Kick-off: heavy-lift utility drone

We need an electric multirotor that lifts loads where a truck can't go: fence posts, seed, feed and tools on steep farms and in forestry. We sell through farm-machinery dealers, who must be able to repair it with hand tools and stocked parts. Plan on 200 a year.

Targets
- Payload 50 kg, slung underneath on the customer's own straps.
- 0.13 h of hover with full payload.
- Thrust at least 1.5 times the loaded weight with the packs at 51.8 V.
- No more than 60 kg ready to fly, packs in, without payload.
- One person makes it small enough, without tools, for a van floor 1.65 m wide and 1.4 m long.
- Fully loaded, it takes a 2 g landing on all its feet. The packs stay put at 2 g in any direction.
- A place on each side to hang a 10 mm tag line, good for 100 N.
- It works in dust and showers. Crews work at dusk, so the rotors' positions must be lit.

Packs
Customers already own chargers and packs: 51.8 V, 20 Ah, 98 mm wide, 126 mm high, 480 mm long, 6.9 kg, with plug and handle on one end. Use as many as you need. They must change without tools.

Money and means
Parts and labour should stay under €9,000 without packs. We are a light-alloy machine shop. The tooling budget is €70,000 for the whole aircraft, and two fitters do all final assembly, four aircraft a week.

Please come back with a layout, the load cases behind it, and an honest list of what still has to be tested.

# The design

## What 50 kg asks of the aircraft

I design for 47.8 kg ready to fly, so 97.8 kg loaded. My heavier estimate, with aluminium decks, is 53.3 kg. I check thrust against both.

- Hover: 97.8 × 9.81 / 6 = 160 N from each of six rotors.
- Full thrust: 324 N a rotor, 1,944 N in all on full packs. That is a 2 g pull-up, so the slung load can weigh 981 N.
- Landing: (60 + 50) × 9.81 × 2 / 4 = 540 N a foot, at the mass limit.

## Rotors, packs and decks

| Choice | Option | Outcome |
|---|---|---|
| Rotors with 40-inch propellers | Four | 1,296 N; even two arms (about 7 kg) lighter, only 1.46 times the weight |
| | **Six** | 1.7 times or more |
| | Eight | About 7 kg more takes the heavier estimate past 60 kg |
| Rotor planes | All in one, 100 mm between tips | End rotors move out to 1,262 mm; folded width about 1.70 m |
| | **Alternately upright and inverted** | Folded width about 1.46 m |
| Packs | One | 1.04 kWh / 13.8 kW = 0.075 h; under 0.09 h even with 6.9 kg less to lift |
| | **Two** | 2.07 kWh / 13.8 kW = 0.15 h to empty |
| Decks | Carbon plate | About 1.1 kg lighter, but dearer |
| | **1.9 mm aluminium sheet** | Cut in house; the mass limit has room for it |

Front and rear side rotors stand 1,001 mm apart, so their 1,016 mm discs overlap by 15 mm in plan. Inverting one of each pair puts the blades 203 mm apart in height.

## Drive

Each motor turns its propeller directly. It needs 7.1 N·m in loaded hover and 14.7 N·m at peak. At 85 rpm/V the torque constant is 60 / (2π × 85) = 0.112 N·m/A, so the peak takes about 131 A from a 200 A controller. No-load speed is 85 × 51.8 = 4,403 rpm, above the 3,814 rpm needed.

The shaft runs in two sealed 6002 bearings. Its head, a spacer and a lock nut hold it both ways, because inverted motors push where upright ones pull.

Two blades beat at 2 × 3,814 / 60 = 127 Hz at most. The 9.53 mm motor plate should keep the pod's nodding near 150 Hz; a tap test must confirm it.

## Getting lift into a thin frame

Two decks 70 mm apart are joined by channel rails and milled arm seats. A side arm's 324 N acts about 0.73 m from its seat, which gives 236 N·m, or 3.4 kN in each deck. Four M5 screws spread that at 3,400 / (4 × 5 × 1.9) = 89 MPa in bearing. A tongue on each side seat is screwed to the rail and takes the lift past the decks.

The carbon tube is 45 × 41 mm. At the sleeve's end it sees 324 × 0.559 = 181 N·m, or 65 MPa.

## Arms that pass each other

Removable arms would leave six loose pieces and open power connectors in the dust, so the arms fold. On upright pins, front and rear arms would meet beside the body. The pins lean 12°: front arms rise as they fold back and rear arms sink. Nose and tail then fold sideways.

A lever carries a roller over a cam and 5.5° past its crest, so the pull keeps the lever shut. A sprung catch backs it up. An eccentric axle sets the lever to close at 50 N, which should leave about 2 kN on the roller. The same safety pin that parks in the root locks the folded arm.

## Packs, leads and weather

Packs slide in from the rear, in lanes 3.8 mm wider than they are. Foam grips them at the ends, and a gate on two thumb screws shuts the bay. In slots the gate could slip 2 mm, so its screws pass through round holes. Two rubbers of 60 Shore A on its face, 6 mm thick and squeezed by 0.5 mm, take up the packs' length; pushing the gate home should take about 130 N.

Loaded hover draws 13,800 / 51.8 = 266 A through two copper bus bars. Arm leads run inside the tubes, with 90 mm of slack where folding takes 60 mm. Plugs pass end first through the whole arm.

Pods drain and let air past the controllers. The hatch has a foam gasket, and the signal board is varnished, with its plugs masked. Each pod carries a lamp.

## Slinging and landing

The load hangs from a centre bar and two crossbars. With all 981 N at mid-span, the 25.4 × 3.2 mm centre bar sees 981 × 0.579 / 4 = 142 N·m, or 128 MPa.

On landing, a leg sees about 540 × 0.0875 = 47 N·m at the crossbar, or 55 MPa. Bolted tees let a dealer change one bent tube.

## Pieces and processes

| Pieces | Material | Process |
|---|---|---|
| Decks, side hooks | 6061-T6 | Laser-cut |
| Rails, beams | 6063-T6 | Extruded, sawn, drilled |
| Seats, tube clamps, leg sockets | 6061-T6 | Milled |
| Hinge roots, sleeves, levers | 7075-T6 | Milled, hard anodised |
| Motor plates | 6061-T6 | Laser-cut, then milled |
| Motor bases, bells | 6061-T6 | Turned, then milled |
| Hub yokes; hub plates | 7075-T6 | Milled; laser-cut |
| Shafts, hinge pins, blade bolts | Stainless 420 | Turned |
| Tray, gate, end panels, camera bracket | 5052-H32 | Laser-cut, bent |
| Legs, bars; skids | 6061-T6 tube | Sawn, drilled; bent soft, then aged |
| Tees, pod covers, lamp hoods | PA6-GF30 | Injection-moulded |
| End covers; hatch | ASA | Injection-moulded; vacuum-formed |
| Feet, phase grommets | EPDM | Pressed in a mould |
| Gate rubbers | EPDM | Cut from sheet |
| Bus bars | Copper | Laser-cut, tinned |

Tooling money shapes the plastics. Both halves of a foot tee come from one mould, one end cover serves nose and tail, and the hatch needs only a forming tool. Their walls carry draft.

Blades, arm tubes, stators, magnet rings, controllers, lamps, plugs and avionics are bought.

## Building and repairing

Seats, panels and rails go on the lower deck, then tray, landing gear and electrics. The upper deck closes the frame before any arm hangs on it. Arms are built on the bench up to the motor, pinned on and given their propellers. Their leads are then plugged in through the deck opening, before covers, hatch and packs go on. For repair, an arm comes off at its hinge pin once its plugs are pulled.

## Check against the brief

| Target | Verdict |
|---|---|
| 50 kg slung | Centre bar at 128 MPa; whole path to be proof-loaded |
| 0.13 h hover | Uses 87% of the charge at 97.8 kg; to be tested, tighter at 53.3 kg empty: about 94%, so how much charge the packs' BMS releases must be worked out first. There hover asks 106 N·m of folds that tip open at about 105 N·m, so their taller faces come first |
| Thrust 1.5 × | Missed: the motors give 6 × 287 N at 51.8 V, 1.79 times, or 1.70 at the heavier estimate, but 1.5 times asks 240 × 0.625 = 150 N·m of folds that tip open at about 105 N·m; they need taller faces and a proof load first |
| 60 kg | Met as drawn: 47.8 kg, or 53.3 kg by the heavier estimate; the taller fold faces, fuses and outer lamps must fit in the 6.7 kg left; weigh the first one |
| Folded 1.65 × 1.4 m | Met as drawn: about 1.46 × 1.24 m; to be worked out again with the taller fold faces |
| Folding by one person, no tools | Levers and pins work by hand; 50 N to be tested |
| 2 g landing | Legs at 55 MPa; to be drop-tested |
| Packs held at 2 g | Gate at 271 × 35 / 78 = 122 MPa, in round holes; to be tested, also with customers' packs, since one more than 0.5 mm short leaves the rubber, which must be sized to their measured lengths; upward, and outward at the front, each pack's 135 N meets foam first, whose give is still to be worked out; outward at the rear only friction holds it over the 3.8 mm to the tray's wall, so the gate needs side pads too |
| Tool-free pack change | Met: two thumb screws; pushing the gate home by hand, at about 130 N, is to be tested |
| Tag line, 100 N | Hook at about 15 MPa; to be pull-tested |
| Dust and showers | To be tested |
| Lit rotors | Not shown: a lamp on every pod, but its lens faces the frame and the motor hides it from outboard; each pod needs an outward lamp too, then visibility is to be tested |
| 200 a year, two fitters | Bench-built arms serve it; build time to be tested |
| Dealer repair | Arms and leg tubes come off with hand tools; bonded arm joints don't, so dealers must stock them ready bonded; that parts list is still to be drawn up |
| €9,000 | Not costed; served by aluminium decks and bought blades |
| €70,000 tooling | Not costed; served by shared moulds and the formed hatch |

Weak spots I accept, except where something must change:
- Roller and hinge pin together press the fold's faces shut with about 3.8 kN. At a rim radius of 27.5 mm the joint tips open at about 105 N·m. Loaded hover asks 160 × 0.625 = 100 N·m, or 106 N·m at the heavier estimate, so there is no margin. Full thrust brings about 202 N·m, and pin and roller must take the rest. A fold that fails drops the aircraft, so the joint needs taller faces: well over 202 / 3.8 = 53 mm above and below the axis, since the 3.8 kN is only an estimate, and a proof load must show that they stay shut at full thrust. That costs weight, and the folded arms' clearance must be worked out again.
- The decks work hardest in a hard roll, at an estimated 140 MPa.
- Full thrust draws about 400 A a pack, the plugs' peak rating, so it is for seconds only. Two packs never share quite equally, so the controllers need a current limit that keeps either plug below 400 A.
- Arm leads have no fuses of their own. A chafed lead could start a fire, so each plus lead needs a fuse at the bus bar that carries 2 × 400 / 6 = 133 A at full thrust; room for it must be found under the hatch.
- Friction holds folded blades on their hub, but nothing stops the rotor from turning. Six red hook-and-loop straps come with the aircraft: they tie the blades to their arms for the road, and must come off before flight.

The model that follows doesn't yet have the taller fold faces, the arm fuses, the outward lamps, the gate's side pads or the blade straps, and can't be released for building until all are in.

design.py (build123d, millimetres) builds the pieces and their assembly, and ends with product, the parts list, where each made piece names the folder of its shop programs. Its other words: bodies: what moves as one, the first standing still; joins: how the copies of a body hold; joints: a tree, each at 0 in the pose drawn; stops: copies that meet at the end of a range; cables: drawn only; order: each copy with the way it comes from, and how far; show: about six seconds of the product at work; carries: the load of its use; yearly: how many are made in a year; spec: the ratings, loads, sizes and flows of such a product; drives: what moves each axis; tools: tool points with their payload; balances: it walks, flies, swims or balances. Part 1 of 3:

FILE: design.py
"""Heavy-lift utility hexacopter: six folding arms, rotors alternately inverted and upright, 50 kg payload."""

import math
from collections import namedtuple
from functools import cache

from build123d import *


# ---------------------------------------------------------------- sizes
PITCH = {3: 0.5, 4: 0.7, 5: 0.8, 6: 1.0, 8: 1.25}
CLEAR = {3: 3.4, 4: 4.5, 5: 5.5, 6: 6.6}
CROSS_HOLE, LEAD_IN, DRAFT = 5.3, 0.5, 1.5

# Centre frame: two decks with rails, spacers and arm seats between them
DECK_T = 1.9
DECK_Z, DECK_GAP = 590, 70
UNDER_DECK, UPPER_Z = DECK_Z - DECK_T, DECK_Z + DECK_GAP
OVER_DECK = UPPER_Z + DECK_T
DECK_HALF_W, DECK_NOSE_W, DECK_HALF_L = 184, 136, 443
DECK_CORNER = [(DECK_HALF_W, 0), (DECK_HALF_W, 326), (172, 386), (DECK_NOSE_W, 386), (DECK_NOSE_W, DECK_HALF_L), (0, DECK_HALF_L)]
RAIL_L, RAIL_W, RAIL_WEB, RAIL_FLANGE = 630, 24, 3, 5
RAIL_SCREW_X, RAIL_SCREWS = 171.6, (-210, 0, 210)
BEAM_L, BEAM_Y, BEAM_SCREWS, BEAM_WAY = 240, 390, (-104, -26, 26, 104), 48  # carries the lift of an end arm over to the side seats
INSERT_D, INSERT_L = 7.1, 4  # pressed-in M4 standoffs, on which covers and hatch are screwed down
INSERT_TOP = UPPER_Z + INSERT_L
SPACER_D, SPACER_X, SPACER_Y, SPACER_THREAD = 11.112, 128, (-250, -60, 130), 12
OPENING = (176, 492, 30)  # service opening in the upper deck

# Arms: x runs outward from the fold joint
Arm = namedtuple("Arm", "name seat heading rise roll inverted blades")
SIDE_SEAT, END_SEAT = (154, 349, 621), (0, 417, 628)
SWEEP, SIDE_RISE, END_RISE = 12, 1, 6
FOLD_LEAN = 12  # the fold pins lean so that the folded side arms pass each other
ARMS = [
    Arm("front right", (SIDE_SEAT[0], -SIDE_SEAT[1], SIDE_SEAT[2]), -SWEEP, SIDE_RISE, FOLD_LEAN, False, 25),
    Arm("rear right", SIDE_SEAT, SWEEP, SIDE_RISE, 180 + FOLD_LEAN, True, 10),
    Arm("rear left", (-SIDE_SEAT[0], *SIDE_SEAT[1:]), 180 - SWEEP, SIDE_RISE, -FOLD_LEAN, True, 25),
    Arm("front left", (-SIDE_SEAT[0], -SIDE_SEAT[1], SIDE_SEAT[2]), 180 + SWEEP, SIDE_RISE, 180 - FOLD_LEAN, False, -10),
    Arm("nose", (0, -END_SEAT[1], END_SEAT[2]), -90, END_RISE, FOLD_LEAN, True, -75),
    Arm("tail", END_SEAT, 90, END_RISE, -FOLD_LEAN, False, -15),
]
SEAT_TO_FOLD, ARM_L = 103, 625
SEAT_L, SEAT_W, SEAT_SHOULDER, SEAT_BORE, SEAT_WAY = 50, 66, 20, 51, 46
SEAT_SCREWS, SEAT_THREAD, SEAT_POCKET = (34, 52), 12, (38, 36)
SEAT_MOUTH, WIDE_LEAD_IN = 55, 1  # a recess square to the leaning bore carries its lead-in
SEAT_DOWEL, DOWEL_HOLE, DOWEL_PLAY = (4, 8), (3.98, 7.5), 0.1  # two dowels aim each seat on the lower deck
SEAT_DOWELS = [(0, side * SEAT_SCREWS[1] / 2) for side in (-1, 1)]
# A tongue of each side seat is screwed to the rail's web, and carries the lift into the rail past the thin decks
TONGUE_T, TONGUE_H, TONGUE_LAP, TONGUE_PITCH = 10, 54, 15, 36
TONGUE_SCREW_Y, TONGUE_SCREW_Z = (RAIL_L - TONGUE_LAP) / 2, [(DECK_GAP + side * TONGUE_PITCH) / 2 for side in (-1, 1)]
TONGUE_SCREWS = [(0, end * TONGUE_SCREW_Y, z) for end in (-1, 1) for z in TONGUE_SCREW_Z]
STUB_D, STUB_WALL = 50.8, 3.2
STUB_SCREW_X = -5  # it leaves room for the driver beside the tongue
TUBE_D, TUBE_BORE = 45, 41

# Fold hinge and its lock
HINGE_R, ROOT_L, SLEEVE_L, SLEEVE_HEAD, SLEEVE_FLOOR = 28, 35, 66, 30, 6
SPIGOT_D, SPIGOT_L, HINGE_WAY, WAY_EASE = 44, 34, 34, 1.5
SHIM_T = 0.3  # a wear face, chosen once so that the joint faces lie flat
GRIP_T, GRIP_SLIT, LEAD_OFFSET, POWER_LEAD, SIGNAL_LEAD = 4.8, 1, 9, 7, 4
LOOM_D, LOOM_OFFSET, LOOM_SPAN = 20, 4, (-70, 80)  # the braid round the three leads at the fold
# Each tube is pinned by two short screws that end within its wall, so the way for the leads is clear from seat to pod
ROOT_SCREW_X, SLEEVE_SCREW_X, SLEEVE_BORE, SLEEVE_SPOT = -53, 48, 45.2, 1.5
PIN_Y, PIN_D, EAR_R, EAR_HALF, EAR_SLOT, EAR_PLAY, WEB_R = 38.5, 10, 10, 24, 20, 0.2, 7
FOLD_RANGE, HORN_H, EAR_FOOT = 98, 24, 31.5
STOW_AT, STOW_PIN, STOW_HOLE, STOW_FREE, STOW_PULL = (16, -1), (6, 50, 57), 6.2, 44, 60  # the pin's diameter, grip and length
EAR_TOP, HORN_TOP = PIN_Y + EAR_R, PIN_Y + HORN_H
BUSH_D, BUSH_L, BUSH_OVER, PIN_SHANK, PIN_THREAD = 12, 19, 0.04, 46.5, 12.5
BOLT_HEAD, BOLT_FLATS, BOLT_RELIEF = (16, 4), 13, 2
RIB_T, RIB_R = 20, 6.5
LEVER_PIVOT, ROLLER_AT, CATCH_AT = (-14, -40), (16, -35.2), (50, -36)
ROLLER_D, ROLLER_BORE, DOWEL_D, DOWEL_PRESS, DOWEL_RUN = 14, 8.03, 6, 5.98, 6.03
# The roller climbs the lug's nose and cam, which draw the joint shut, and drops past the crest into its seat
LUG_Y, LUG_NOSE, CAM_R, PAST_CENTRE = -45, 3, 16, 5.5
AXLE_THROW, AXLE_D, AXLE_SEATS, AXLE_PLAY, AXLE_HEAD, AXLE_FLATS, AXLE_THREAD = 0.4, 7.98, (9, 6.1), 0.03, (13, 3), 10, (13, 14.5, 24)
AXLE_AT = (ROLLER_AT[0], ROLLER_AT[1] - AXLE_THROW)
# The lever's sprung catch rides up a ramp on the sleeve's eye and snaps into it
CATCH_PIN, CATCH_HOLE, CATCH_THREAD, CATCH_PULL, CATCH_RAMP, EYE_Y = 5, 5.5, (8, 0.75), 4, 4.2, -44.2
LEVER_W, LEVER_SLOT, LEVER_R, LEVER_WEB, LEVER_CHEEK, LEVER_TIP = 30, 20.4, 10, 2.5, 60, 100
STUB_L = SEAT_SHOULDER + SEAT_TO_FOLD - ROOT_L
LEVER_RANGE = round(45 + math.degrees(math.acos(RIB_R / (LEVER_R - LEVER_WEB))), 1)
RAMP_KNEE = LEVER_PIVOT[0] - RIB_R * math.tan(math.radians(45 / 2))
RAMP_END = LEVER_PIVOT[1] - RIB_R + RAMP_KNEE + ROOT_L

# Pod: the origin is where the rotor axis crosses the tube's, z toward the motor
CLAMP_FROM, CLAMP_L, CLAMP_W, CLAMP_WALL, CLAMP_LIP, CLAMP_WAY = -112, 48, 61, 4.5, 3, 39
CLAMP_LUG, CLAMP_SLIT, PINCH_Z, PINCH_PITCH, SPOT_FACE = (22, 35), 2, -29.5, 26, 9.525
CLAMP_X = CLAMP_FROM + CLAMP_L / 2
CLAMP_SCREWS, CLAMP_THREAD, CLAMP_BORE = (28, 50), 10, TUBE_D + 0.1
TUBE_L = ARM_L + CLAMP_FROM + CLAMP_L - CLAMP_LIP - SLEEVE_FLOOR
PLATE_Z, PLATE_T, PLATE_EDGE = 26, 9.53, 3
MOTOR_Z = PLATE_Z + PLATE_T
POD_BACK = -63.5
POD_ROWS = [(PLATE_Z, 75, 63, POD_BACK), (-8, 73.5, 61.5, -62.3), (-16, 71, 57, -61.9), (-22, 67, 46, -61.5), (-25, 63, 29, -61.2), (-32, 57, 23, -60.5)]  # z, nose, half width, back
POD_SCREWS, POD_WELL = (88, 64), 7.8
POD_VENT, POD_VENT_PITCH, POD_VENTS = (26, 5), 14, 7  # let the rotor's wash over the speed controller, and drain the pod
ESC_SIZE, ESC_X, ESC_EAR, ESC_GAP = (120, 48, 34), 5, (-16, 32), 4  # its feet leave a gap for the motor's cooling air
ESC_EAR_Z = PLATE_Z - ESC_GAP - 3
PHASE_Y, PHASE_SLOT, PHASE_PITCH, PHASE_LEAD = 41, (26, 8), 7, 5.5
PHASE_X, PHASE_FLANGE, RUBBER_GRIP = (-PHASE_PITCH, 0, PHASE_PITCH), (29, 10.5, 1.5), 0.5
HOOD_SIZE, HOOD_WALL, HOOD_EAR_Y = (44, 36, 26), 2, 25
LAMP_LENS, LAMP_NECK, LAMP_Z = 24, 16, 12.5

# Motor: z from the top of the motor plate
BELL_D, MOTOR_H, PILOT_D, MOTOR_SCREWS = 120, 46, 38, 58
MOTOR_WASHER = (5.3, 10, 1)  # ISO 7089 M5: it keeps the screw's tip off the winding
BASE_D, BASE_T, STATOR_BORE, BASE_TOP = 96, 6, 60, 34
STATOR_D, STACK_Z, STACK_H, SLOTS, POLES = 110, 10, 23, 36, 40
WINDING_H = 3
BEARING_BORE, BEARING_D, BEARING_W, BEARING_SPLIT = 15, 32, 9, 20.4
# Sealed 6002 bearings of clearance C3, tight on the shaft only: the upper one is bonded in its seat, the lower one floats
BEARING_Z, BEARING_SEAT, SHAFT_SEAT, END_FLOAT = (4, BASE_TOP - BEARING_W), BEARING_D + 0.02, BEARING_BORE + 0.01, 0.1
LOWER_SHOULDER = BEARING_Z[0] + BEARING_W + END_FLOAT
STATOR_KEY, STATOR_KEYWAY, STATOR_KEY_X = 6.1, 6.35, 31  # it turns the stator's leads toward their window
VENTS, BASE_VENT, PLATE_VENT = 8, (23.5, 8), (25.5, 9)  # radius and diameter: air passes from the pod through plate and stator hub to the bell
BEARING_SPACER = (BEARING_BORE + 0.1, 20, BEARING_Z[1] - BEARING_Z[0] - BEARING_W)
RING_Z, RING_TOP, RING_BORE, BELL_SPIGOT, BELL_TOP_D = 6, 40, 116, 3, 58
SHAFT_HEAD, SHAFT_PILOT, SHAFT_END, NUT_H = (22, 3), (10, 5), -5, 8.3
BELL_VENTS, BELL_VENT_R, BELL_BORE, BELL_PRESS = 6, (32, 54), 16, 0.04

# Propeller
PROP_D, BLADE_PIVOT, ROOT_R, ROOT_T, BLADE_BOLT = 1016, 42, 20, 14, 10
WASHER_D, THRUST_T = 32, 1
FRICTION_D, FRICTION_T, FRICTION_GAP = 18, 2, 1.6  # a narrow rubber washer, squeezed by a fifth: it holds a folded blade, and lets a turning one pull straight
YOKE_T, BOLT_SINK, HUB_PLATE_T, HUB_SCREWS = 12, 2, 4.76, (24, 32)
POST_SIZE = (42, 50, THRUST_T + ROOT_T + FRICTION_GAP)
BLADE_Z, HUB_TOP = MOTOR_H + YOKE_T + THRUST_T + ROOT_T / 2, MOTOR_H + YOKE_T + POST_SIZE[2] + HUB_PLATE_T
BLADE_L = PROP_D / 2 - BLADE_PIVOT
BLADE_RANGE, BLADE_STOW, POST_POCKET = 92.5, 88, (32, 18, 7)
BLADE_SHAPE = [(36, 13, 0, 0, 0), (43, 11, 7, 0.6, 0), (58, 9.2, 16, 1.5, 0), (70, 8.2, 17.5, 2.7, 0), (72, 7.6, 15.5, 2.8, 0), (69, 7, 13.2, 2.7, 0), (64, 6.3, 11.6, 2.5, 0),
               (58, 5.6, 10.3, 2.3, 0), (52, 4.9, 9.3, 2, 0), (46, 4.2, 8.7, 1.8, 0), (39, 3.5, 8.2, 1.5, 0), (31, 2.8, 7.7, 1.2, -1), (20, 2, 7.2, 0.8, -4)]
BLADE_START = 20
BLADE_ROWS = [(BLADE_START + k * (BLADE_L - BLADE_START) / (len(BLADE_SHAPE) - 1), *row) for k, row in enumerate(BLADE_SHAPE)]
BLADE_LAND, ROOT_END = 1.0, 28

# Covers
COVER_FRONT, COVER_BACK, COVER_STEP = -465, -306, -391
COVER_NOSE_W, COVER_SHOULDER_W = 147, 186
COVER_Z, COVER_BROW, COVER_TOP, COVER_WALL, WELL_FLOOR = 600, 615, (686, 696), 2.5, 2
COVER_SCREWS = [(x * side, y) for x, y in ((100, -425), (80, -335)) for side in (-1, 1)]
HATCH_T, HATCH_H, HATCH_FLANGE, GASKET_W, GASKET_T = 2, 26, 24, 8, 3.2  # the gasket is squeezed by a third
HATCH_SCREWS = [*((x, y) for x in (-103, 103) for y in range(-200, 201, 100)), (0, -261), (0, 261)]
SHEET_T, SHEET_R = 1.52, 2
PANEL_Y, PANEL_W, PANEL_RETURN, PANEL_TAB = -445.5, 139, -392, (90, -420)
BRACKET_T, BRACKET_R = 2.28, 3
CAMERA_SIZE, CAMERA_Y, CAMERA_Z, BRACKET_W = (80, 30, 28), -416, 540, 72

# Batteries
PACK_SIZE, PACK_X, PACK_FRONT = (98, 480, 126), 64, -300
PACK_SEAM, PACK_SEAM_X = (1.5, 1), 35  # the seams between a pack's case and its side shells
TRAY_Z, TRAY_HALF_W, TRAY_FLANGE, TRAY_T = 456, 116.8, 140, 1.9
TRAY_LIP, TRAY_APRON = 14, 18  # the front lip and the rear apron are the beams that carry the packs
FLARE_Z, FLARE_START, FLARE_L, FLARE_ANGLE = (466, 496), 3, 18, 30  # tabs that lead a pack into the bay
PACK_BACK = PACK_FRONT + PACK_SIZE[1]
GUIDE_SIZE, GUIDE_Y, GUIDE_POINT, GUIDE_SCREWS = (30, 400, 10), -24, (7, 50), (-200, 110)
# A pack slides free until, over its last 20 mm, pads press it down and against the guide; the gate's pads press its rear down.
# All pads are ramped, and are squeezed by a quarter
PACK_PAD, THIN_PAD, PAD_RAMP, SIDE_PAD_Z = (20, 30, 8.5), (20, 22, 5), 30, 480
GATE_RUBBER, GATE_RUBBER_AT, GATE_SQUEEZE = (12, 12, 6), (38, 553), 0.5  # firm rubber takes up the packs' length
GATE_FACE = PACK_BACK + GATE_RUBBER[2] - GATE_SQUEEZE
GATE_W, GATE_DROP, GATE_SCREW = 90, 42, (32, GATE_FACE + 18)
GATE_TONGUE, TONGUE_REACH = (50, 78), 26
PACK_PLUG, PACK_PLUG_Z, GROMMET_HOLE = (28, 34, 26), 510, 24
PACK_LEAD_AT, PACK_LEAD_SLOT = (134, 213), (46, 26)  # outboard of the packs' way, and wide enough for a plug

# Electrics
BAR_SIZE, BAR_X, BAR_Y, INSULATOR_H, INSULATOR_THREAD = (17, 248, 4.76), 11, 165, 16, 6
SOCKET_Y = [81 + 24 * k for k in range(8)]
INSULATORS = [(x, BAR_Y + y) for x in (-BAR_X, BAR_X) for y in (-104, 104)]
BAR_TOP = DECK_Z + INSULATOR_H + BAR_SIZE[2]
SOCKET_H, PLUG_H, PLUG_W, PLUG_GRIP = 12, 18, 38, 0.015  # end first, a plug passes through the whole arm
FUSE_SIZE, FUSE_Y, FUSE_STUD = (14, 12, 12), 48, 5
BOARD_SIZE, BOARD_Y, BOARD_SCREWS, STANDOFF_H = (110, 64, 1.6), -150, (100, 54), 10
BOARD_Z = UNDER_DECK + STANDOFF_H
BOARD_PLUGS = {"front right": (40, -8), "rear right": (40, 10), "rear left": (-40, 10), "front left": (-40, -8), "nose": (20, -22), "tail": (24, 22),
               "controller": (0, 22), "supply": (-24, 22), "camera": (-20, -22), "bus": (0, -22)}
MODULES = {"controller": ((0, -28), (72, 46, 18)), "power": ((-72, 14), (54, 40, 16)), "hub": ((-78, -76), (50, 60, 14)),
           "receiver": ((76, -76), (46, 60, 14)), "radio": ((-10, -255), (90, 60, 18))}
PAD_T, PAD_CORNER, CAMERA_HOLE = 3, 5, (0, -345)

# Landing gear: each side frame is drawn in its own plane, z up along the legs
FOOT_X, FOOT_D, FOOT_L, LEG_LEAN, LEG_Y = 323, 46, 32, 15, 270
LEG_D, SKID_D, BAR_D, GEAR_WALL, CENTRE_BAR_WALL = 28.575, 25.4, 19.05, 1.6, 3.2
LEG_TOP = (UNDER_DECK - FOOT_D / 2) / math.cos(math.radians(LEG_LEAN))
SOCKET_D, SOCKET_L, SOCKET_FLOOR, SOCKET_FLANGE, SOCKET_SCREWS, SOCKET_PIN = 40, 52, 10, (42, 66, 14), 50, 34
SOCKET_BORE = 28.75
COMPASS_AT, COMPASS_L, COMPASS_WAY = 80, 50, 11
CROSSBAR_AT, SKID_RISE, SKID_ANGLE, SKID_R, SKID_KNEE, SKID_END = 338, 130, 50, 55, 216, 324
Tee = namedtuple("Tee", "run branch angle stop length bolts boss")
FOOT_TEE = Tee(SKID_D, LEG_D, 90, 14, 66, (46,), 18.5)
CENTRE_TEE = Tee(SKID_D, SKID_D, 90, 14, 50, (34,), 18.5)
BAR_TEE = Tee(LEG_D, BAR_D, 90 - LEG_LEAN, 18, 54, (26, 44), 14)
TEE_WALL, TEE_HALF_L, TEE_GAP, TEE_BOSS = 3.2, 24, 0.3, 18.5
CROSSBAR_HALF = FOOT_X - CROSSBAR_AT * math.sin(math.radians(LEG_LEAN))
CENTRE_BAR_HALF = FOOT_X - SKID_RISE * math.sin(math.radians(LEG_LEAN))
HOOK_T, HOOK_SCREWS, HOOK_THREAD = 9.53, (14, 34), 12
HOOK_OUTLINE = [(0, 4), (0, 44), (22, 44), (74, -86), (86, -86), (90, -78), (96, -80), (92, -99), (65, -99), (22, 4)]

# Which way a screw's head faces
UP, DOWN = Location(), Rot(180, 0, 0)
TO_X, FROM_X, TO_Y, FROM_Y = Rot(0, 90, 0), Rot(0, -90, 0), Rot(-90, 0, 0), Rot(90, 0, 0)
ON_FLOOR = (Align.CENTER, Align.CENTER, Align.MIN)
HANGING = (Align.CENTER, Align.CENTER, Align.MAX)


# ---------------------------------------------------------------- features
def grid(pitch, centre=(0, 0)):
    return [(centre[0] + i * pitch[0] / 2, centre[1] + j * pitch[1] / 2) for i in (-1, 1) for j in (-1, 1)]


def near(shapes, *points):
    return [shapes.sort_by_distance(point)[0] for point in points]


def rounded(points, radius=0, plane=Plane.XY):
    """A closed outline; radius is one number or one for each corner."""
    radii = radius if isinstance(radius, (list, tuple)) else [radius] * len(points)
    clockwise = sum((b[0] - a[0]) * (b[1] + a[1]) for a, b in zip(points, [*points[1:], points[0]])) > 0
    with BuildSketch(plane) as sketch:
        Polygon(*(points[::-1] if clockwise else points), align=None)
        for point, r in zip(points, radii):
            if r:
                fillet(near(sketch.vertices(), point), r)
    return sketch.sketch


def spun(points, place=UP):
    """The solid of a (radius, z) outline."""
    with BuildPart() as part:
        revolve(rounded(points, plane=Plane.XZ), Axis.Z)
    return place * part.part


def tapped(d, depth):
    """A blind tapped hole down from z = 0, drilled three pitches deeper."""
    core, end = (d - PITCH[d]) / 2, depth + 3 * PITCH[d]
    return spun([(0, 0), (d / 2, 0), (d / 2, -depth), (core, -depth), (core, -end), (0, -end - 0.36 * core)])


def bore(d, start, end, place=UP, lead=LEAD_IN):
    """A bore along z with a lead-in at its mouth, which is at start."""
    way = math.copysign(1, end - start)
    return spun([(0, start), (d / 2 + lead, start), (d / 2, start + way * lead), (d / 2, end), (0, end)], place)


def polar(radius, count):
    """Evenly round a circle, half a step off the x axis."""
    return [tuple(Vector(radius, 0).rotate(Axis.Z, 360 * (k + 0.5) / count))[:2] for k in range(count)]


def bent_section(inside, thickness, radius, plane):
    """The section of a sheet with square bends; the metal lies to the right of the line given."""
    ways = [(Vector(b) - Vector(a)).normalized() for a, b in zip(inside, inside[1:])]
    rights = [Vector(w.Y, -w.X) * thickness for w in ways]
    shifts = [rights[0], *(a + b for a, b in zip(rights, rights[1:])), rights[-1]]
    outside = [(p[0] + s.X, p[1] + s.Y) for p, s in zip(inside, shifts)]
    turns = [a.cross(b).Z > 0 for a, b in zip(ways, ways[1:])]
    first = [0, *(radius + thickness * (not left) for left in turns), 0]
    second = [0, *(radius + thickness * left for left in turns), 0]
    return rounded(inside + outside[::-1], first + second[::-1], plane)


def tube_with_holes(d, wall, start, end, holes):
    """A tube along z; holes are (z, turn from x) and go through both walls."""
    with BuildPart() as part:
        with BuildSketch(Plane.XY.offset(start)):
            Circle(d / 2)
            Circle(d / 2 - wall, mode=Mode.SUBTRACT)
        extrude(amount=end - start)
        with Locations(*[Pos(0, 0, z) * Rot(0, 0, turn) * TO_X for z, turn in holes]):
            Hole(CROSS_HOLE / 2)
    return part.part


# ---------------------------------------------------------------- places
def seat_place(arm):
    return Pos(arm.seat) * Rot(0, 0, arm.heading)


def arm_place(arm):
    return seat_place(arm) * Rot(0, -arm.rise, 0) * Pos(SEAT_TO_FOLD, 0, 0)


def hinge_place(arm):
    return arm_place(arm) * Rot(arm.roll, 0, 0)


def pin_place(arm, at):
    """On a pin of the hinge, with z upward whichever way the hinge lies."""
    return hinge_place(arm) * Pos(*at) * (DOWN if abs(arm.roll) > 90 else UP)


def pod_place(arm):
    return arm_place(arm) * Pos(ARM_L, 0, 0) * (DOWN if arm.inverted else UP)


def motor_place(arm):
    return pod_place(arm) * Pos(0, 0, MOTOR_Z)


def rotor_place(arm):
    return motor_place(arm) * Rot(0, 0, arm.blades)


def blade_places(arm):
    return [rotor_place(arm) * Rot(0, 0, turn) * Pos(BLADE_PIVOT, 0, BLADE_Z) for turn in (0, 180)]


def point(place, *at):
    return (place * Pos(*at)).position


def way(place, *along):
    return point(place, *along) - place.position


HALF_TURNS = [Rot(0, 0, 0), Rot(0, 0, 180)]
SIDE_FRAMES = [turn * Pos(FOOT_X, 0, FOOT_D / 2) * Rot(0, -LEG_LEAN, 0) for turn in HALF_TURNS]
LEGS = [side * Pos(0, y, 0) for side in SIDE_FRAMES for y in (-LEG_Y, LEG_Y)]
FOOT_TEES = [leg * Plane((0, 0, 0), (0, 1, 0), (1, 0, 0)).location for leg in LEGS]
BAR_TEES = [leg * Plane((0, 0, CROSSBAR_AT), (0, 0, 1), (0, -1, 0)).location for leg in LEGS]
CROSSBAR_Z, CENTRE_BAR_Z = (point(SIDE_FRAMES[0], 0, 0, z).Z for z in (CROSSBAR_AT, SKID_RISE))
CENTRE_TEES = [turn * Pos(CENTRE_BAR_HALF, 0, CENTRE_BAR_Z) * Rot(0, 0, 90) for turn in HALF_TURNS]
OTHER_HALF = Rot(0, 180, 0)

SEAT_HOLES = [tuple(point(seat_place(arm), x, y, 0))[:2] for arm in ARMS for x, y in grid(SEAT_SCREWS)]
DOWEL_HOLES = [tuple(point(seat_place(arm), x, y, 0))[:2] for arm in ARMS for x, y in SEAT_DOWELS]
TONGUE = Rot(0, 0, -SWEEP) * Pos(DECK_HALF_W - RAIL_WEB - SIDE_SEAT[0], TONGUE_SCREW_Y - SIDE_SEAT[1])  # in its seat: where the screws enter, with y along the rail
RAIL_INSET = DECK_HALF_W - RAIL_SCREW_X
RAIL_HOLES = [*((side * RAIL_SCREW_X, y) for side in (1, -1) for y in RAIL_SCREWS), *((x, end * (BEAM_Y - RAIL_INSET)) for end in (1, -1) for x in BEAM_SCREWS)]
SPACERS = [(side * SPACER_X, y) for side in (1, -1) for y in SPACER_Y]
LEG_SCREW_Y = [y + dy for y in (-LEG_Y, LEG_Y) for dy in (-SOCKET_SCREWS / 2, SOCKET_SCREWS / 2)]
LEG_HOLES = [(side * RAIL_SCREW_X, side * y) for side in (1, -1) for y in LEG_SCREW_Y]
ANTENNAS = grid((2 * RAIL_SCREW_X, 2 * LEG_Y))
COVER_HOLES = [(x * end, y * end) for end in (1, -1) for x, y in COVER_SCREWS]
INSERTS = COVER_HOLES + HATCH_SCREWS
GATE_HOLES = [(side * GATE_SCREW[0], GATE_SCREW[1]) for side in (-1, 1)]
GROMMETS = [(side * PACK_LEAD_AT[0], PACK_LEAD_AT[1]) for side in (-1, 1)]
COMPASS_LEG, COMPASS_HOLE = LEGS[3], (-RAIL_SCREW_X, -LEG_Y)
BOARD_HOLES = grid(BOARD_SCREWS, (0, BOARD_Y))


# ---------------------------------------------------------------- centre frame
def deck_outline():
    right = DECK_CORNER[1:-1]
    right = [(x, -y) for x, y in right[::-1]] + right
    return rounded(right + [(-x, -y) for x, y in right], 5)


def make_lower_deck():
    with BuildPart() as part:
        extrude(deck_outline(), DECK_T)
        for holes, d in ((SEAT_HOLES, CROSS_HOLE), (RAIL_HOLES + SPACERS + LEG_HOLES, CLEAR[5]), ([CAMERA_HOLE], GROMMET_HOLE), ([COMPASS_HOLE], COMPASS_WAY),
                         (GATE_HOLES, 6.4), (BOARD_HOLES, 4.2), (INSULATORS, CLEAR[4]), (DOWEL_HOLES, SEAT_DOWEL[0] + DOWEL_PLAY)):
            with Locations(*holes):
                Hole(d / 2)
        with BuildSketch():
            with Locations(*GROMMETS):
                SlotOverall(*PACK_LEAD_SLOT, rotation=90)
        extrude(amount=DECK_T, mode=Mode.SUBTRACT)
    return part.part


def make_upper_deck():
    with BuildPart() as part:
        extrude(deck_outline(), DECK_T)
        with BuildSketch():
            RectangleRounded(*OPENING)
        extrude(amount=DECK_T, mode=Mode.SUBTRACT)
        for holes, d in ((SEAT_HOLES, CROSS_HOLE), (RAIL_HOLES + SPACERS, CLEAR[5]), (ANTENNAS, CLEAR[6]), (INSERTS, INSERT_D)):
            with Locations(*holes):
                Hole(d / 2)
    return part.part


def rail_section():
    """A channel that opens inward; x = 0 is its outer face."""
    low, high = RAIL_FLANGE, DECK_GAP - RAIL_FLANGE
    return rounded([(0, 0), (0, DECK_GAP), (-RAIL_W, DECK_GAP), (-RAIL_W, high), (-RAIL_WEB, high), (-RAIL_WEB, low), (-RAIL_W, low), (-RAIL_W, 0)],
                   [1, 1, 1, 1, 2, 2, 1, 1], Plane.XZ)


def rail_holes():
    """(place, along, diameter, tapped); the 10 mm holes let the driver reach the leg screws."""
    x, down, up = -RAIL_INSET, (0, 0, -1), (0, 0, 1)
    return [*(((x, y, z), along, 5, True) for y in RAIL_SCREWS for z, along in ((DECK_GAP, down), (0, up))),
            *(((x, y, DECK_GAP), down, 6, True) for y in (-LEG_Y, LEG_Y)),
            *(((x, y, DECK_GAP), down, 10, False) for y in LEG_SCREW_Y),
            *(((x, y, 0), up, CLEAR[5], False) for y in LEG_SCREW_Y),
            *(((x, y, 0), up, COMPASS_WAY, False) for y in (-LEG_Y, LEG_Y)),
            *(((0, 0, z), (-1, 0, 0), CLEAR[5], False) for z in HOOK_SCREWS),
            *((spot, (-1, 0, 0), CLEAR[5], False) for spot in TONGUE_SCREWS)]


def make_side_rail():
    with BuildPart() as part:
        extrude(rail_section(), RAIL_L / 2, both=True)
        for at, along, d, _ in rail_holes():
            with Locations(Plane(at, z_dir=along)):
                Hole(d / 2, RAIL_FLANGE + 1)
    return part.part


def beam_holes():
    return [((-RAIL_INSET, y, z), (0, 0, along), 5, True) for y in BEAM_SCREWS for z, along in ((DECK_GAP, -1), (0, 1))]


def make_end_beam():
    with BuildPart() as part:
        extrude(rail_section(), BEAM_L / 2, both=True)
        for at, along, d, _ in beam_holes():
            with Locations(Plane(at, z_dir=along)):
                Hole(d / 2, RAIL_FLANGE + 1)
        with Locations(Pos(0, 0, DECK_GAP / 2) * TO_X):
            Hole(BEAM_WAY / 2)
    return part.part


def make_spacer():
    with BuildPart() as part:
        Cylinder(SPACER_D / 2, DECK_GAP, align=ON_FLOOR)
        chamfer(part.edges().filter_by(GeomType.CIRCLE), LEAD_IN)
        with Locations(Pos(0, 0, DECK_GAP), DOWN):
            add(tapped(5, SPACER_THREAD), mode=Mode.SUBTRACT)
    return part.part


def seat_faces(height):
    """The seat's bottom and top, from the axis of its bore."""
    return DECK_Z - height, UPPER_Z - height


def seat_pocket(height):
    return int(UPPER_Z - height - SEAT_BORE / 2 - 3.5)


def seat_outline(z):
    with BuildSketch(Plane.XY.offset(z)) as sketch:
        RectangleRounded(SEAT_L, SEAT_W, 5)
    return sketch.sketch


def tongue_outline(z):
    """A side seat's outline at the height of its tongue."""
    with BuildSketch(Plane.XY.offset(z)) as sketch:
        add(seat_outline(0))
        with Locations(TONGUE * Pos(0, -TONGUE_LAP / 2)):
            RectangleRounded(TONGUE_T, 2 * TONGUE_LAP, 2, align=(Align.MAX, Align.MIN))
        fillet(near(sketch.vertices(), *[point(TONGUE, x, TONGUE_LAP, 0) for x in (0, -TONGUE_T)]), WEB_R)
    return sketch.sketch


def seat_mouth(rise):
    """The floor of the recess at the bore's mouth, along the bore."""
    return round(SEAT_L / 2 - SEAT_MOUTH / 2 * math.tan(math.radians(rise)) - 0.3, 1)


def stub_screw_place(rise):
    return Rot(0, -rise, 0) * Pos(STUB_SCREW_X, 0, 0)


def arm_seat(height, rise, tongue=False):
    bottom, top = seat_faces(height)
    with BuildPart() as part:
        extrude(seat_outline(bottom), DECK_GAP)
        if tongue:
            extrude(tongue_outline((bottom + top) / 2), TONGUE_H / 2, both=True)
            with Locations(*[TONGUE * Pos(0, 0, bottom + z) * TO_X for z in TONGUE_SCREW_Z]):
                Hole(5 / 2, TONGUE_T + 1)
        if seat_pocket(height) > 5:
            with BuildSketch(Plane.XY.offset(top)):
                RectangleRounded(*SEAT_POCKET, 7)
            extrude(amount=-seat_pocket(height), mode=Mode.SUBTRACT)
        with Locations(Rot(0, -rise, 0) * TO_X):
            Hole(SEAT_WAY / 2)
            add(bore(SEAT_BORE, seat_mouth(rise), -SEAT_SHOULDER, lead=WIDE_LEAD_IN), mode=Mode.SUBTRACT)
            with Locations((0, 0, seat_mouth(rise))):
                Cylinder(SEAT_MOUTH / 2, SEAT_L, align=ON_FLOOR, mode=Mode.SUBTRACT)
        for x, y in grid(SEAT_SCREWS):
            with Locations(Pos(x, y, top), Pos(x, y, bottom) * DOWN):
                add(tapped(5, SEAT_THREAD), mode=Mode.SUBTRACT)
        with Locations(*[Pos(x, y, bottom) * DOWN for x, y in SEAT_DOWELS]):
            Hole(DOWEL_HOLE[0] / 2, DOWEL_HOLE[1])
        with Locations(stub_screw_place(rise) * TO_Y):
            Hole(5 / 2)
    return part.part


def make_side_seat():
    return arm_seat(SIDE_SEAT[2], SIDE_RISE, tongue=True)


def make_mirrored_side_seat():
    with BuildPart() as part:
        add(make_side_seat())
        mirror(about=Plane.XZ, mode=Mode.REPLACE)
    return part.part


def make_end_seat():
    return arm_seat(END_SEAT[2], END_RISE)


# ---------------------------------------------------------------- arms and their folds
ALONG_ARM = Plane((0, 0, 0), (0, 1, 0), (1, 0, 0)).location  # a tube's z along the arm, its x across


def opposed(x, radius, turn=0):
    """Two places that face each other across the arm, on its z axis unless turned."""
    return [Rot(turn + half, 0, 0) * Pos(x, 0, radius) for half in (0, 180)]


def stub_holes(lean):
    return [(SEAT_SHOULDER + STUB_SCREW_X, 0), (SEAT_SHOULDER + SEAT_TO_FOLD + ROOT_SCREW_X, 90 + lean)]


def make_right_stub():
    return tube_with_holes(STUB_D, STUB_WALL, 0, STUB_L, stub_holes(FOLD_LEAN))


def make_left_stub():
    return tube_with_holes(STUB_D, STUB_WALL, 0, STUB_L, stub_holes(-FOLD_LEAN))


def make_arm_tube(lean):
    return tube_with_holes(TUBE_D, (TUBE_D - TUBE_BORE) / 2, SLEEVE_FLOOR, SLEEVE_FLOOR + TUBE_L, [(SLEEVE_SCREW_X, 90 + lean), (ARM_L + CLAMP_X, 0)])


def hinge_section(top=None):
    """Across the arm: the barrel, the lock's rib and, up to top, the block that the ears are cut from."""
    with BuildSketch(Plane.YZ) as sketch:
        Circle(HINGE_R)
        Rectangle(RIB_R - LEVER_PIVOT[1], RIB_T, align=(Align.MAX, Align.CENTER))
        if top:
            Rectangle(top, 2 * EAR_HALF, align=(Align.MIN, Align.CENTER))
        fillet([v for v in sketch.vertices() if abs(math.hypot(v.X, v.Y) - HINGE_R) < 0.01 and abs(v.Y) > 1], WEB_R)
    return sketch.sketch


def flank_cut(side, half):
    """All that lies beside the barrel on that side, above and below an ear or rib."""
    with BuildPart() as part:
        with Locations(*[(0, side * (HINGE_R + 20), z * (half + 20)) for z in (-1, 1)]):
            Box(200, 40, 40)
    return part.part


def ear_taper(end, top):
    """The corner that is cut off behind an ear, which ends at that x."""
    return rounded([(end - math.copysign(top - EAR_FOOT, end), top), (end, EAR_FOOT), (end, top)])


def root_ear():
    """The ear runs on into a horn, on whose face the sleeve of the folded arm lies flat."""
    sin, cos, flat, low = math.sin(math.radians(FOLD_RANGE)), math.cos(math.radians(FOLD_RANGE)), PIN_Y - HINGE_R, PIN_Y - EAR_R
    knee, tip = (EAR_R, PIN_Y + (EAR_R * sin - flat) / cos), ((flat + HORN_H * cos) / sin, HORN_TOP)
    return rounded([(-1, low), (EAR_R, low), knee, tip, (-1, HORN_TOP)], [0, EAR_R, 0, 3, 0])


def stow_hole(folded):
    """The safety pin stays in the root's ears; when the arm is folded, it passes through the sleeve's ear too."""
    return tuple(Vector(0, PIN_Y) + Vector(STOW_AT).rotate(Axis.Z, FOLD_RANGE * folded))[:2]


def fork_lead_in():
    start, half = EAR_R - WIDE_LEAD_IN, EAR_SLOT / 2
    return rounded([(start, -half), (start + 2, -half - 2), (start + 2, half + 2), (start, half)], plane=Plane.XZ)


def make_hinge_root():
    crest = LEVER_PIVOT[1] - RIB_R
    with BuildPart() as part:
        extrude(Pos(-SHIM_T, 0, 0) * hinge_section(HORN_TOP), SHIM_T - ROOT_L)
        extrude(root_ear(), EAR_HALF, both=True)
        extrude(ear_taper(-ROOT_L, HORN_TOP), EAR_HALF, both=True, mode=Mode.SUBTRACT)
        with Locations((0, HINGE_R, 0)):
            Box(200, 40, EAR_SLOT, align=(Align.CENTER, Align.MIN, Align.CENTER), mode=Mode.SUBTRACT)
        extrude(fork_lead_in(), -HORN_TOP, mode=Mode.SUBTRACT)
        # The lever's rib; its ramp is the stop of the open lever
        add(flank_cut(-1, RIB_T / 2), mode=Mode.SUBTRACT)
        with BuildSketch() as ramp:
            Polygon((-ROOT_L, crest - 5), (0, crest - 5), (0, crest), (RAMP_KNEE, crest), (-ROOT_L, RAMP_END), align=None)
            fillet(near(ramp.vertices(), (RAMP_KNEE, crest)), RIB_R)
        extrude(amount=RIB_T, both=True, mode=Mode.SUBTRACT)
        # The spigot, bonded into the stub
        r, end = SPIGOT_D / 2, -ROOT_L - SPIGOT_L
        add(spun([(0, -ROOT_L), (r, -ROOT_L), (r, end + LEAD_IN), (r - LEAD_IN, end), (0, end)], TO_X))
        add(bore(HINGE_WAY, -SHIM_T, end, TO_X, WAY_EASE), mode=Mode.SUBTRACT)
        with Locations(Pos(0, PIN_Y), Pos(0, PIN_Y) * DOWN):
            add(bore(PIN_D, EAR_HALF, 0), mode=Mode.SUBTRACT)
        with Locations(stow_hole(True)):
            Hole(STOW_HOLE / 2)
        with Locations(LEVER_PIVOT):
            Hole(DOWEL_RUN / 2)
        with Locations((ROOT_SCREW_X, 0)):
            Hole(5 / 2)
    return part.part


def cam_centre():
    """It lies on the line from the lever's pivot through the crest, where the cam just meets the roller in its seat."""
    arm, past = Vector(ROLLER_AT) - Vector(LEVER_PIVOT), math.radians(PAST_CENTRE)
    reach = arm.length * math.cos(past) - math.sqrt((CAM_R + ROLLER_D / 2) ** 2 - (arm.length * math.sin(past)) ** 2)
    return Vector(LEVER_PIVOT) + arm.normalized().rotate(Axis.Z, -PAST_CENTRE) * reach


def lock_notch():
    """What is cut from the sleeve's rib to leave the lug, with its nose, cam and concave seat, and the eye of the catch."""
    floor, x = ROLLER_AT[1] + ROLLER_D / 2, CATCH_AT[0]
    with BuildSketch() as sketch:
        Polygon((0, -60), (SLEEVE_L, -60), (SLEEVE_L, floor), (0, floor), align=None)
        with Locations(cam_centre()):
            Circle(CAM_R, mode=Mode.SUBTRACT)
        with Locations((0, LUG_Y)):
            Rectangle(ROLLER_AT[0], 15, align=(Align.MIN, Align.MAX))
        fillet(near(sketch.vertices(), (ROLLER_D / 2, floor)), ROLLER_D / 2)
        fillet(near(sketch.vertices(), (ROLLER_D / 2, LUG_Y)), LUG_NOSE)
        add(rounded([(x - 22, floor + 1), (x - 22, floor), (x - 13, floor), (x - 8, EYE_Y), (x + 8, EYE_Y), (SLEEVE_L, floor - 1), (SLEEVE_L, floor + 1)],
                    [0, 0, 6, 4, 4, 0, 0]), mode=Mode.SUBTRACT)
    return sketch.sketch


def catch_ramp(side):
    top = RIB_T / 2
    return rounded([(EYE_Y, side * (top - CATCH_RAMP)), (EYE_Y + CATCH_RAMP, side * top), (EYE_Y, side * top)], plane=Plane.YZ.offset(CATCH_AT[0]))


def make_hinge_sleeve():
    with BuildPart() as part:
        extrude(hinge_section(EAR_TOP), SLEEVE_HEAD)
        extrude(hinge_section(), SLEEVE_L)
        with Locations((0, PIN_Y)):
            Cylinder(EAR_R, EAR_SLOT)
        add(flank_cut(1, (EAR_SLOT - EAR_PLAY) / 2), mode=Mode.SUBTRACT)
        add(flank_cut(-1, RIB_T / 2), mode=Mode.SUBTRACT)
        extrude(ear_taper(SLEEVE_HEAD, EAR_TOP), EAR_HALF, both=True, mode=Mode.SUBTRACT)
        extrude(lock_notch(), RIB_T, both=True, mode=Mode.SUBTRACT)
        add(bore(SLEEVE_BORE, SLEEVE_L, SLEEVE_FLOOR, TO_X), mode=Mode.SUBTRACT)
        add(bore(HINGE_WAY, 0, SLEEVE_L, TO_X, WAY_EASE), mode=Mode.SUBTRACT)
        for side in (-1, 1):
            extrude(catch_ramp(side), SLEEVE_L - CATCH_AT[0], both=True, mode=Mode.SUBTRACT)
        with Locations(Pos(0, PIN_Y), Pos(0, PIN_Y) * DOWN):
            add(bore(BUSH_D, (EAR_SLOT - EAR_PLAY) / 2, 0), mode=Mode.SUBTRACT)
        with Locations(CATCH_AT):
            Hole(CATCH_HOLE / 2)
        with Locations(stow_hole(False)):
            Hole(STOW_HOLE / 2)
        with Locations(*opposed(SLEEVE_SCREW_X, HINGE_R)):
            CounterBoreHole(5 / 2, SPOT_FACE / 2, SLEEVE_SPOT, HINGE_R)
    return part.part


def bolt_outline(shank, thread):
    """A shoulder bolt of 10 mm with an M8 end, down from the underside of its head."""
    r, head, (_, top), end = PIN_D / 2 - 0.02, BOLT_HEAD[0] / 2, BOLT_HEAD, -shank - thread
    return [(0, top), (head - LEAD_IN, top), (head, top - LEAD_IN), (head, 0), (r, 0), (r, LEAD_IN - shank), (r - LEAD_IN, -shank),
            (3.1, -shank), (3.1, -shank - BOLT_RELIEF), (4, -shank - BOLT_RELIEF), (4, end + 1), (3, end), (0, end)]


def shoulder_bolt(shank, thread):
    with BuildPart() as part:
        revolve(rounded(bolt_outline(shank, thread), plane=Plane.XZ), Axis.Z)
        with GridLocations(BOLT_FLATS + 4, 0, 2, 1):
            Box(4, BOLT_HEAD[0], BOLT_HEAD[1], align=ON_FLOOR, mode=Mode.SUBTRACT)
    return part.part


def make_hinge_pin():
    return shoulder_bolt(PIN_SHANK, PIN_THREAD)


def make_joint_shim():
    with BuildPart() as part:
        with BuildSketch():
            Circle(HINGE_R - 0.5)
            Circle(HINGE_WAY / 2 + WAY_EASE, mode=Mode.SUBTRACT)
        extrude(amount=SHIM_T)
    return part.part


def make_lead_grip():
    """It is clipped over the finished leads by its slits and pushed into the seat, so that folding pulls on their slack and not on their plugs."""
    with BuildPart() as part:
        with BuildSketch():
            Circle((SEAT_WAY + RUBBER_GRIP) / 2)
            for x, y, lead in ((-1, 1, POWER_LEAD), (1, 1, POWER_LEAD), (1, -1, SIGNAL_LEAD)):
                with Locations(Pos(x * LEAD_OFFSET, y * LEAD_OFFSET) * Rot(0, 0, math.degrees(math.atan2(y, x)))):
                    Circle((lead - RUBBER_GRIP) / 2, mode=Mode.SUBTRACT)
                    Rectangle(SEAT_WAY, GRIP_SLIT, align=(Align.MIN, Align.CENTER), mode=Mode.SUBTRACT)
        extrude(amount=GRIP_T)
    return part.part


def make_lock_lever():
    px, py = LEVER_PIVOT
    back, web, edge = py - LEVER_R, py - LEVER_R + LEVER_WEB, -HINGE_R - 0.5
    with BuildPart() as part:
        extrude(rounded([(px - LEVER_R, back), (LEVER_TIP, back), (LEVER_TIP, web + 1.5), (LEVER_CHEEK - 3, edge), (px - LEVER_R, edge)], [LEVER_R, 1.5, 1.5, 6, LEVER_R]),
                LEVER_W / 2, both=True)
        extrude(rounded([(px - 20, back - 1), (px, back - 1), (px, web), (LEVER_TIP + 1, web), (LEVER_TIP + 1, 0), (px - 20, 0)]), LEVER_SLOT / 2, both=True, mode=Mode.SUBTRACT)
        with Locations(LEVER_PIVOT):
            Hole(DOWEL_PRESS / 2)
        with Locations((*AXLE_AT, LEVER_W / 2)):
            CounterBoreHole(AXLE_SEATS[1] / 2, AXLE_SEATS[0] / 2, LEVER_W / 2)
        with Locations(CATCH_AT):
            Hole(CATCH_THREAD[0] / 2)
    return part.part


def make_lock_roller():
    with BuildPart() as part:
        Cylinder(ROLLER_D / 2, RIB_T)
        chamfer(part.edges().filter_by(GeomType.CIRCLE), LEAD_IN)
        Hole(ROLLER_BORE / 2)
    return part.part


AXLE_NECK = LEVER_W / 2 + 0.2  # the head stands clear, so that the nut clamps the far cheek against the eccentric


def axle_outline():
    """As turned, from the threaded end to the head."""
    large, small = ((seat - AXLE_PLAY) / 2 for seat in AXLE_SEATS)
    (shank, relief, end), head, top = AXLE_THREAD, AXLE_HEAD[0] / 2, AXLE_NECK + AXLE_HEAD[1]
    return [(0, -end), (2.2, -end), (3, 0.8 - end), (3, -relief), (2.3, -relief), (2.3, -shank), (small, -shank), (small, -LEVER_SLOT / 2), (large, -LEVER_SLOT / 2),
            (large, AXLE_NECK), (head, AXLE_NECK), (head, top - LEAD_IN), (head - LEAD_IN, top), (0, top)]


def make_roller_axle():
    with BuildPart() as part:
        revolve(rounded(axle_outline(), plane=Plane.XZ), Axis.Z)
        with BuildSketch():
            Circle(AXLE_SEATS[0])
            with Locations((0, AXLE_THROW)):
                Circle(AXLE_D / 2, mode=Mode.SUBTRACT)
        extrude(amount=LEVER_SLOT / 2, both=True, mode=Mode.SUBTRACT)
        with Locations(*[(side * (AXLE_FLATS / 2 + 2), 0, AXLE_NECK) for side in (-1, 1)]):
            Box(4, *AXLE_HEAD, align=ON_FLOOR, mode=Mode.SUBTRACT)
    return part.part


# ---------------------------------------------------------------- pods
CLAMP_SCREW_PLACES = grid(CLAMP_SCREWS, (CLAMP_X, 0))
PINCH_X = (CLAMP_X - PINCH_PITCH / 2, CLAMP_X + PINCH_PITCH / 2)
ESC_SCREWS = [(ESC_EAR[0], side * ESC_EAR[1]) for side in (-1, 1)]
HOOD_SCREWS = [(CLAMP_X, side * HOOD_EAR_Y) for side in (-1, 1)]

def clamp_section():
    half, lug, belly = CLAMP_W / 2, CLAMP_LUG[0] / 2, -TUBE_D / 2 - CLAMP_WALL
    with BuildSketch(Plane.YZ.offset(CLAMP_FROM)) as sketch:
        add(rounded([(-half, PLATE_Z), (-half, belly), (half, belly), (half, PLATE_Z)], [0, 24, 24, 0]))
        add(rounded([(-lug, 0), (-lug, -CLAMP_LUG[1]), (lug, -CLAMP_LUG[1]), (lug, 0)], [0, 2, 2, 0]))
        fillet(near(sketch.vertices(), (-lug, belly), (lug, belly)), WEB_R)
    return sketch.sketch


def make_tube_clamp():
    half, lug = CLAMP_W / 2, CLAMP_LUG[0] / 2
    with BuildPart() as part:
        extrude(clamp_section(), CLAMP_L)
        add(bore(CLAMP_BORE, CLAMP_FROM, CLAMP_FROM + CLAMP_L - CLAMP_LIP, TO_X), mode=Mode.SUBTRACT)
        with Locations(TO_X):
            Hole(CLAMP_WAY / 2)
        with Locations((CLAMP_X, 0, 0)):
            Box(CLAMP_L, CLAMP_SLIT, CLAMP_LUG[1], align=HANGING, mode=Mode.SUBTRACT)
        with Locations(*[(x, y, PLATE_Z) for x, y in CLAMP_SCREW_PLACES]):
            add(tapped(5, CLAMP_THREAD), mode=Mode.SUBTRACT)
        with Locations(*[Pos(x, -lug, PINCH_Z) * FROM_Y for x in PINCH_X]):
            Cylinder(SPOT_FACE / 2, half, align=ON_FLOOR, mode=Mode.SUBTRACT)
        for side, pinch in ((-1, CLEAR[5]), (1, 5)):
            with Locations(*[Pos(x, side * lug, PINCH_Z) * TO_Y for x in PINCH_X]):
                Hole(pinch / 2, lug)
        with Locations(Pos(CLAMP_X, 0, 0) * TO_Y):
            Hole(5 / 2)
    return part.part


def pod_plan(z, nose, half, back, inset=0):
    """The pod's outline at one height: an octagon with well-rounded corners."""
    nose, half, back = nose - inset, half - inset, back + inset
    right = [(nose, 0.46 * half), (nose - 0.54 * half, half), (back + 0.42 * half, half), (back, 0.58 * half)]
    radii = [0.5 * half, 0.6 * half, 0.6 * half, 0.25 * half]
    return rounded(right + [(x, -y) for x, y in right[::-1]], radii + radii[::-1], Plane.XY.offset(z))


def plate_outline():
    with BuildSketch() as sketch:
        add(pod_plan(0, *POD_ROWS[0][1:]))
        with Locations((CLAMP_FROM / 2, 0)):
            RectangleRounded(-CLAMP_FROM, CLAMP_W + 4, 5)
        fillet(near(sketch.vertices(), *[(POD_BACK, side * (CLAMP_W / 2 + 2)) for side in (-1, 1)]), 12)
    return sketch.sketch


def plate_windows():
    """Ways for the phase and lamp leads, which also drain an inverted pod."""
    with BuildSketch() as sketch:
        with Locations((0, PHASE_Y), (0, -PHASE_Y)):
            SlotOverall(*PHASE_SLOT)
        with Locations((-68, 0)):
            SlotOverall(48, 8)
    return sketch.sketch


def plate_holes():
    return {"clear": grid((MOTOR_SCREWS, MOTOR_SCREWS)) + CLAMP_SCREW_PLACES, 4: grid(POD_SCREWS) + ESC_SCREWS, 3: HOOD_SCREWS}


def make_motor_plate():
    with BuildPart() as part:
        extrude(plate_outline(), PLATE_T)
        fillet(part.edges().group_by(Axis.Z)[-1], PLATE_EDGE)
        extrude(plate_windows(), PLATE_T, mode=Mode.SUBTRACT)
        add(bore(PILOT_D, PLATE_T, 0), mode=Mode.SUBTRACT)
        for size, holes in plate_holes().items():
            with Locations(*holes):
                Hole((CLEAR[5] if size == "clear" else size) / 2)
        with Locations(*polar(PLATE_VENT[0], VENTS)):
            Hole(PLATE_VENT[1] / 2)
    return part.part


@cache
def pod_skin():
    """The pod's outside, with the wells of its four screws."""
    with BuildPart() as part:
        loft([pod_plan(*row) for row in POD_ROWS], ruled=True)
        with Locations(*grid(POD_SCREWS)):
            add(spun([(0, PLATE_Z - 3), (POD_WELL / 2, PLATE_Z - 3), (POD_WELL / 2 + 0.7, -40), (0, -40)]), mode=Mode.SUBTRACT)
    return part.part


@cache
def pod_room():
    """The hollow of the pod cover, with its screw holes, vents and cable notch."""
    lifts, insets = (0, 0.4, 1.3, 2, 1.8, 2.2), (2.2, 2.2, 1.9, 1.6, 2.2, 1.8)
    with BuildPart() as part:
        loft([pod_plan(z + lift, *row, inset) for (z, *row), lift, inset in zip(POD_ROWS, lifts, insets)], ruled=True)
        with Locations(*grid(POD_SCREWS)):
            add(spun([(0, PLATE_Z), (POD_WELL / 2 + 1.8, PLATE_Z), (POD_WELL / 2 + 2.5, -40), (0, -40)]), mode=Mode.SUBTRACT)
        with Locations(*[(x, y, PLATE_Z) for x, y in grid(POD_SCREWS)]):
            Cylinder(CLEAR[4] / 2, 3, align=HANGING)
        with BuildSketch(Plane.XY.offset(POD_ROWS[-1][0])):
            with GridLocations(POD_VENT_PITCH, 0, POD_VENTS, 1):
                SlotOverall(*POD_VENT, rotation=90)
        extrude(amount=3)
        extrude(rounded([(-20, PLATE_Z), (-18.5, -13), (18.5, -13), (20, PLATE_Z)], [0, 5, 5, 0], Plane.YZ.offset(POD_BACK - 1)), 7)
    return part.part


def make_pod_cover():
    with BuildPart() as part:
        add(pod_skin())
        add(pod_room(), mode=Mode.SUBTRACT)
    return part.part


def hood_body(inset):
    length, width, height = HOOD_SIZE
    with BuildPart() as part:
        with BuildSketch():
            with Locations((CLAMP_FROM + length / 2, 0)):
                RectangleRounded(length - 2 * inset, width - 2 * inset, 9 - inset)
        extrude(amount=height - inset, taper=3)
        fillet(part.edges().group_by(Axis.Z)[-1], 6 - inset)
    return part.part


def hood_skin():
    with BuildPart() as part:
        add(hood_body(0))
        with BuildSketch():
            with Locations((CLAMP_X, 0)):
                SlotCenterToCenter(2 * HOOD_EAR_Y, 10, rotation=90)
        extrude(amount=2.5, taper=3)
    return part.part


def make_lamp_hood():
    neck = LAMP_NECK / 2 + 0.1
    with BuildPart() as part:
        add(hood_skin())
        add(hood_body(HOOD_WALL), mode=Mode.SUBTRACT)
        top = LAMP_Z + neck
        extrude(rounded([(-neck - 0.6, 0), (-neck, top), (neck, top), (neck + 0.6, 0)], [0, neck - 0.5, neck - 0.5, 0], Plane.YZ.offset(CLAMP_FROM - 1)), 7, mode=Mode.SUBTRACT)
        with Locations(*HOOD_SCREWS):
            Hole(CLEAR[3] / 2)
    return part.part


# ---------------------------------------------------------------- motors and propellers
def base_outline():
    """The outside of the motor base, from the pilot to the stator's seat."""
    pilot, seat = PILOT_D / 2 - 0.02, STATOR_BORE / 2 - 0.02
    return [(pilot - LEAD_IN, -3), (pilot, -3 + LEAD_IN), (pilot, 0), (BASE_D / 2, 0), (BASE_D / 2, BASE_T), (seat + 2, BASE_T), (seat + 2, STACK_Z), (seat, STACK_Z),
            (seat, BASE_TOP - LEAD_IN), (seat - LEAD_IN, BASE_TOP)]


def base_windows():
    with BuildSketch() as sketch:
        with PolarLocations(PHASE_Y, 4):
            SlotOverall(*PHASE_SLOT, rotation=90)
    return sketch.sketch


def make_motor_base():
    with BuildPart() as part:
        revolve(rounded([(0, -3), *base_outline(), (0, BASE_TOP)], plane=Plane.XZ), Axis.Z)
        Hole(BEARING_SEAT / 2 - 2)
        add(bore(BEARING_SEAT, -3, LOWER_SHOULDER), mode=Mode.SUBTRACT)
        add(bore(BEARING_SEAT, BASE_TOP, BEARING_Z[1]), mode=Mode.SUBTRACT)
        extrude(base_windows(), BASE_T, mode=Mode.SUBTRACT)
        with Locations(*polar(BASE_VENT[0], VENTS)):
            Hole(BASE_VENT[1] / 2)
        with Locations((STATOR_KEY_X, 0, BASE_TOP)):
            Hole(STATOR_KEYWAY / 2, BASE_TOP - STACK_Z)
        with GridLocations(MOTOR_SCREWS, MOTOR_SCREWS, 2, 2):
            Hole(5 / 2)
    return part.part


def phase_grommet_skin():
    with BuildPart() as part:
        with BuildSketch():
            SlotOverall(*PHASE_FLANGE[:2])
        extrude(amount=PHASE_FLANGE[2])
        with BuildSketch():
            SlotOverall(*(size + RUBBER_GRIP for size in PHASE_SLOT))
        extrude(amount=PHASE_FLANGE[2] + PLATE_T + BASE_T)
        chamfer(part.edges().group_by(Axis.Z)[-1], LEAD_IN)
    return part.part


def make_phase_grommet():
    """It lines the window through motor plate and base, and grips the three leads."""
    with BuildPart() as part:
        add(phase_grommet_skin())
        with Locations(*[(x, 0) for x in PHASE_X]):
            Hole((PHASE_LEAD - RUBBER_GRIP) / 2)
    return part.part


def bell_outline():
    spigot, under = RING_BORE / 2 - 0.02, RING_TOP - BELL_SPIGOT
    return [(10, BASE_TOP), (10, under), (spigot - LEAD_IN, under), (spigot, under + LEAD_IN), (spigot, RING_TOP), (BELL_D / 2, RING_TOP), (BELL_D / 2, RING_TOP + 2),
            (BELL_D / 2 - 3, RING_TOP + 3.5), (BELL_TOP_D / 2, MOTOR_H)]


def bell_vent():
    inner, outer = BELL_VENT_R
    with BuildSketch() as sketch:
        Circle(outer)
        Circle(inner, mode=Mode.SUBTRACT)
        with PolarLocations(outer / 2 + 5, BELL_VENTS, 30):
            Rectangle(outer, 9, mode=Mode.SUBTRACT)
        fillet(sketch.vertices().filter_by(lambda v: abs(v.Y) > 1), 5)
    return sketch.sketch


def make_motor_bell():
    with BuildPart() as part:
        revolve(rounded([(0, BASE_TOP), *bell_outline(), (0, MOTOR_H)], plane=Plane.XZ), Axis.Z)
        add(bore(BELL_BORE, MOTOR_H - SHAFT_HEAD[1], BASE_TOP), mode=Mode.SUBTRACT)
        add(bore(SHAFT_HEAD[0] + 0.4, MOTOR_H, MOTOR_H - SHAFT_HEAD[1]), mode=Mode.SUBTRACT)
        extrude(bell_vent(), MOTOR_H, mode=Mode.SUBTRACT)
        with GridLocations(*HUB_SCREWS, 2, 2):
            Hole(5 / 2)
    return part.part


def shaft_outline():
    r, pilot, top, head = BEARING_BORE / 2, SHAFT_PILOT[0] / 2 - 0.02, MOTOR_H + SHAFT_PILOT[1], MOTOR_H - SHAFT_HEAD[1]
    relief, seat, press = BEARING_Z[0] + 1, SHAFT_SEAT / 2, (BELL_BORE + BELL_PRESS) / 2
    return [(0, SHAFT_END), (r - 0.8, SHAFT_END), (r, SHAFT_END + 0.8), (r, relief - 2), (r - 0.75, relief - 2), (r - 0.75, relief), (seat, relief),
            (seat, BASE_TOP + 0.2), (press, BASE_TOP + 1.2), (press, head), (SHAFT_HEAD[0] / 2, head),
            (SHAFT_HEAD[0] / 2, MOTOR_H - 0.2), (pilot, MOTOR_H - 0.2), (pilot, top - LEAD_IN), (pilot - LEAD_IN, top), (0, top)]
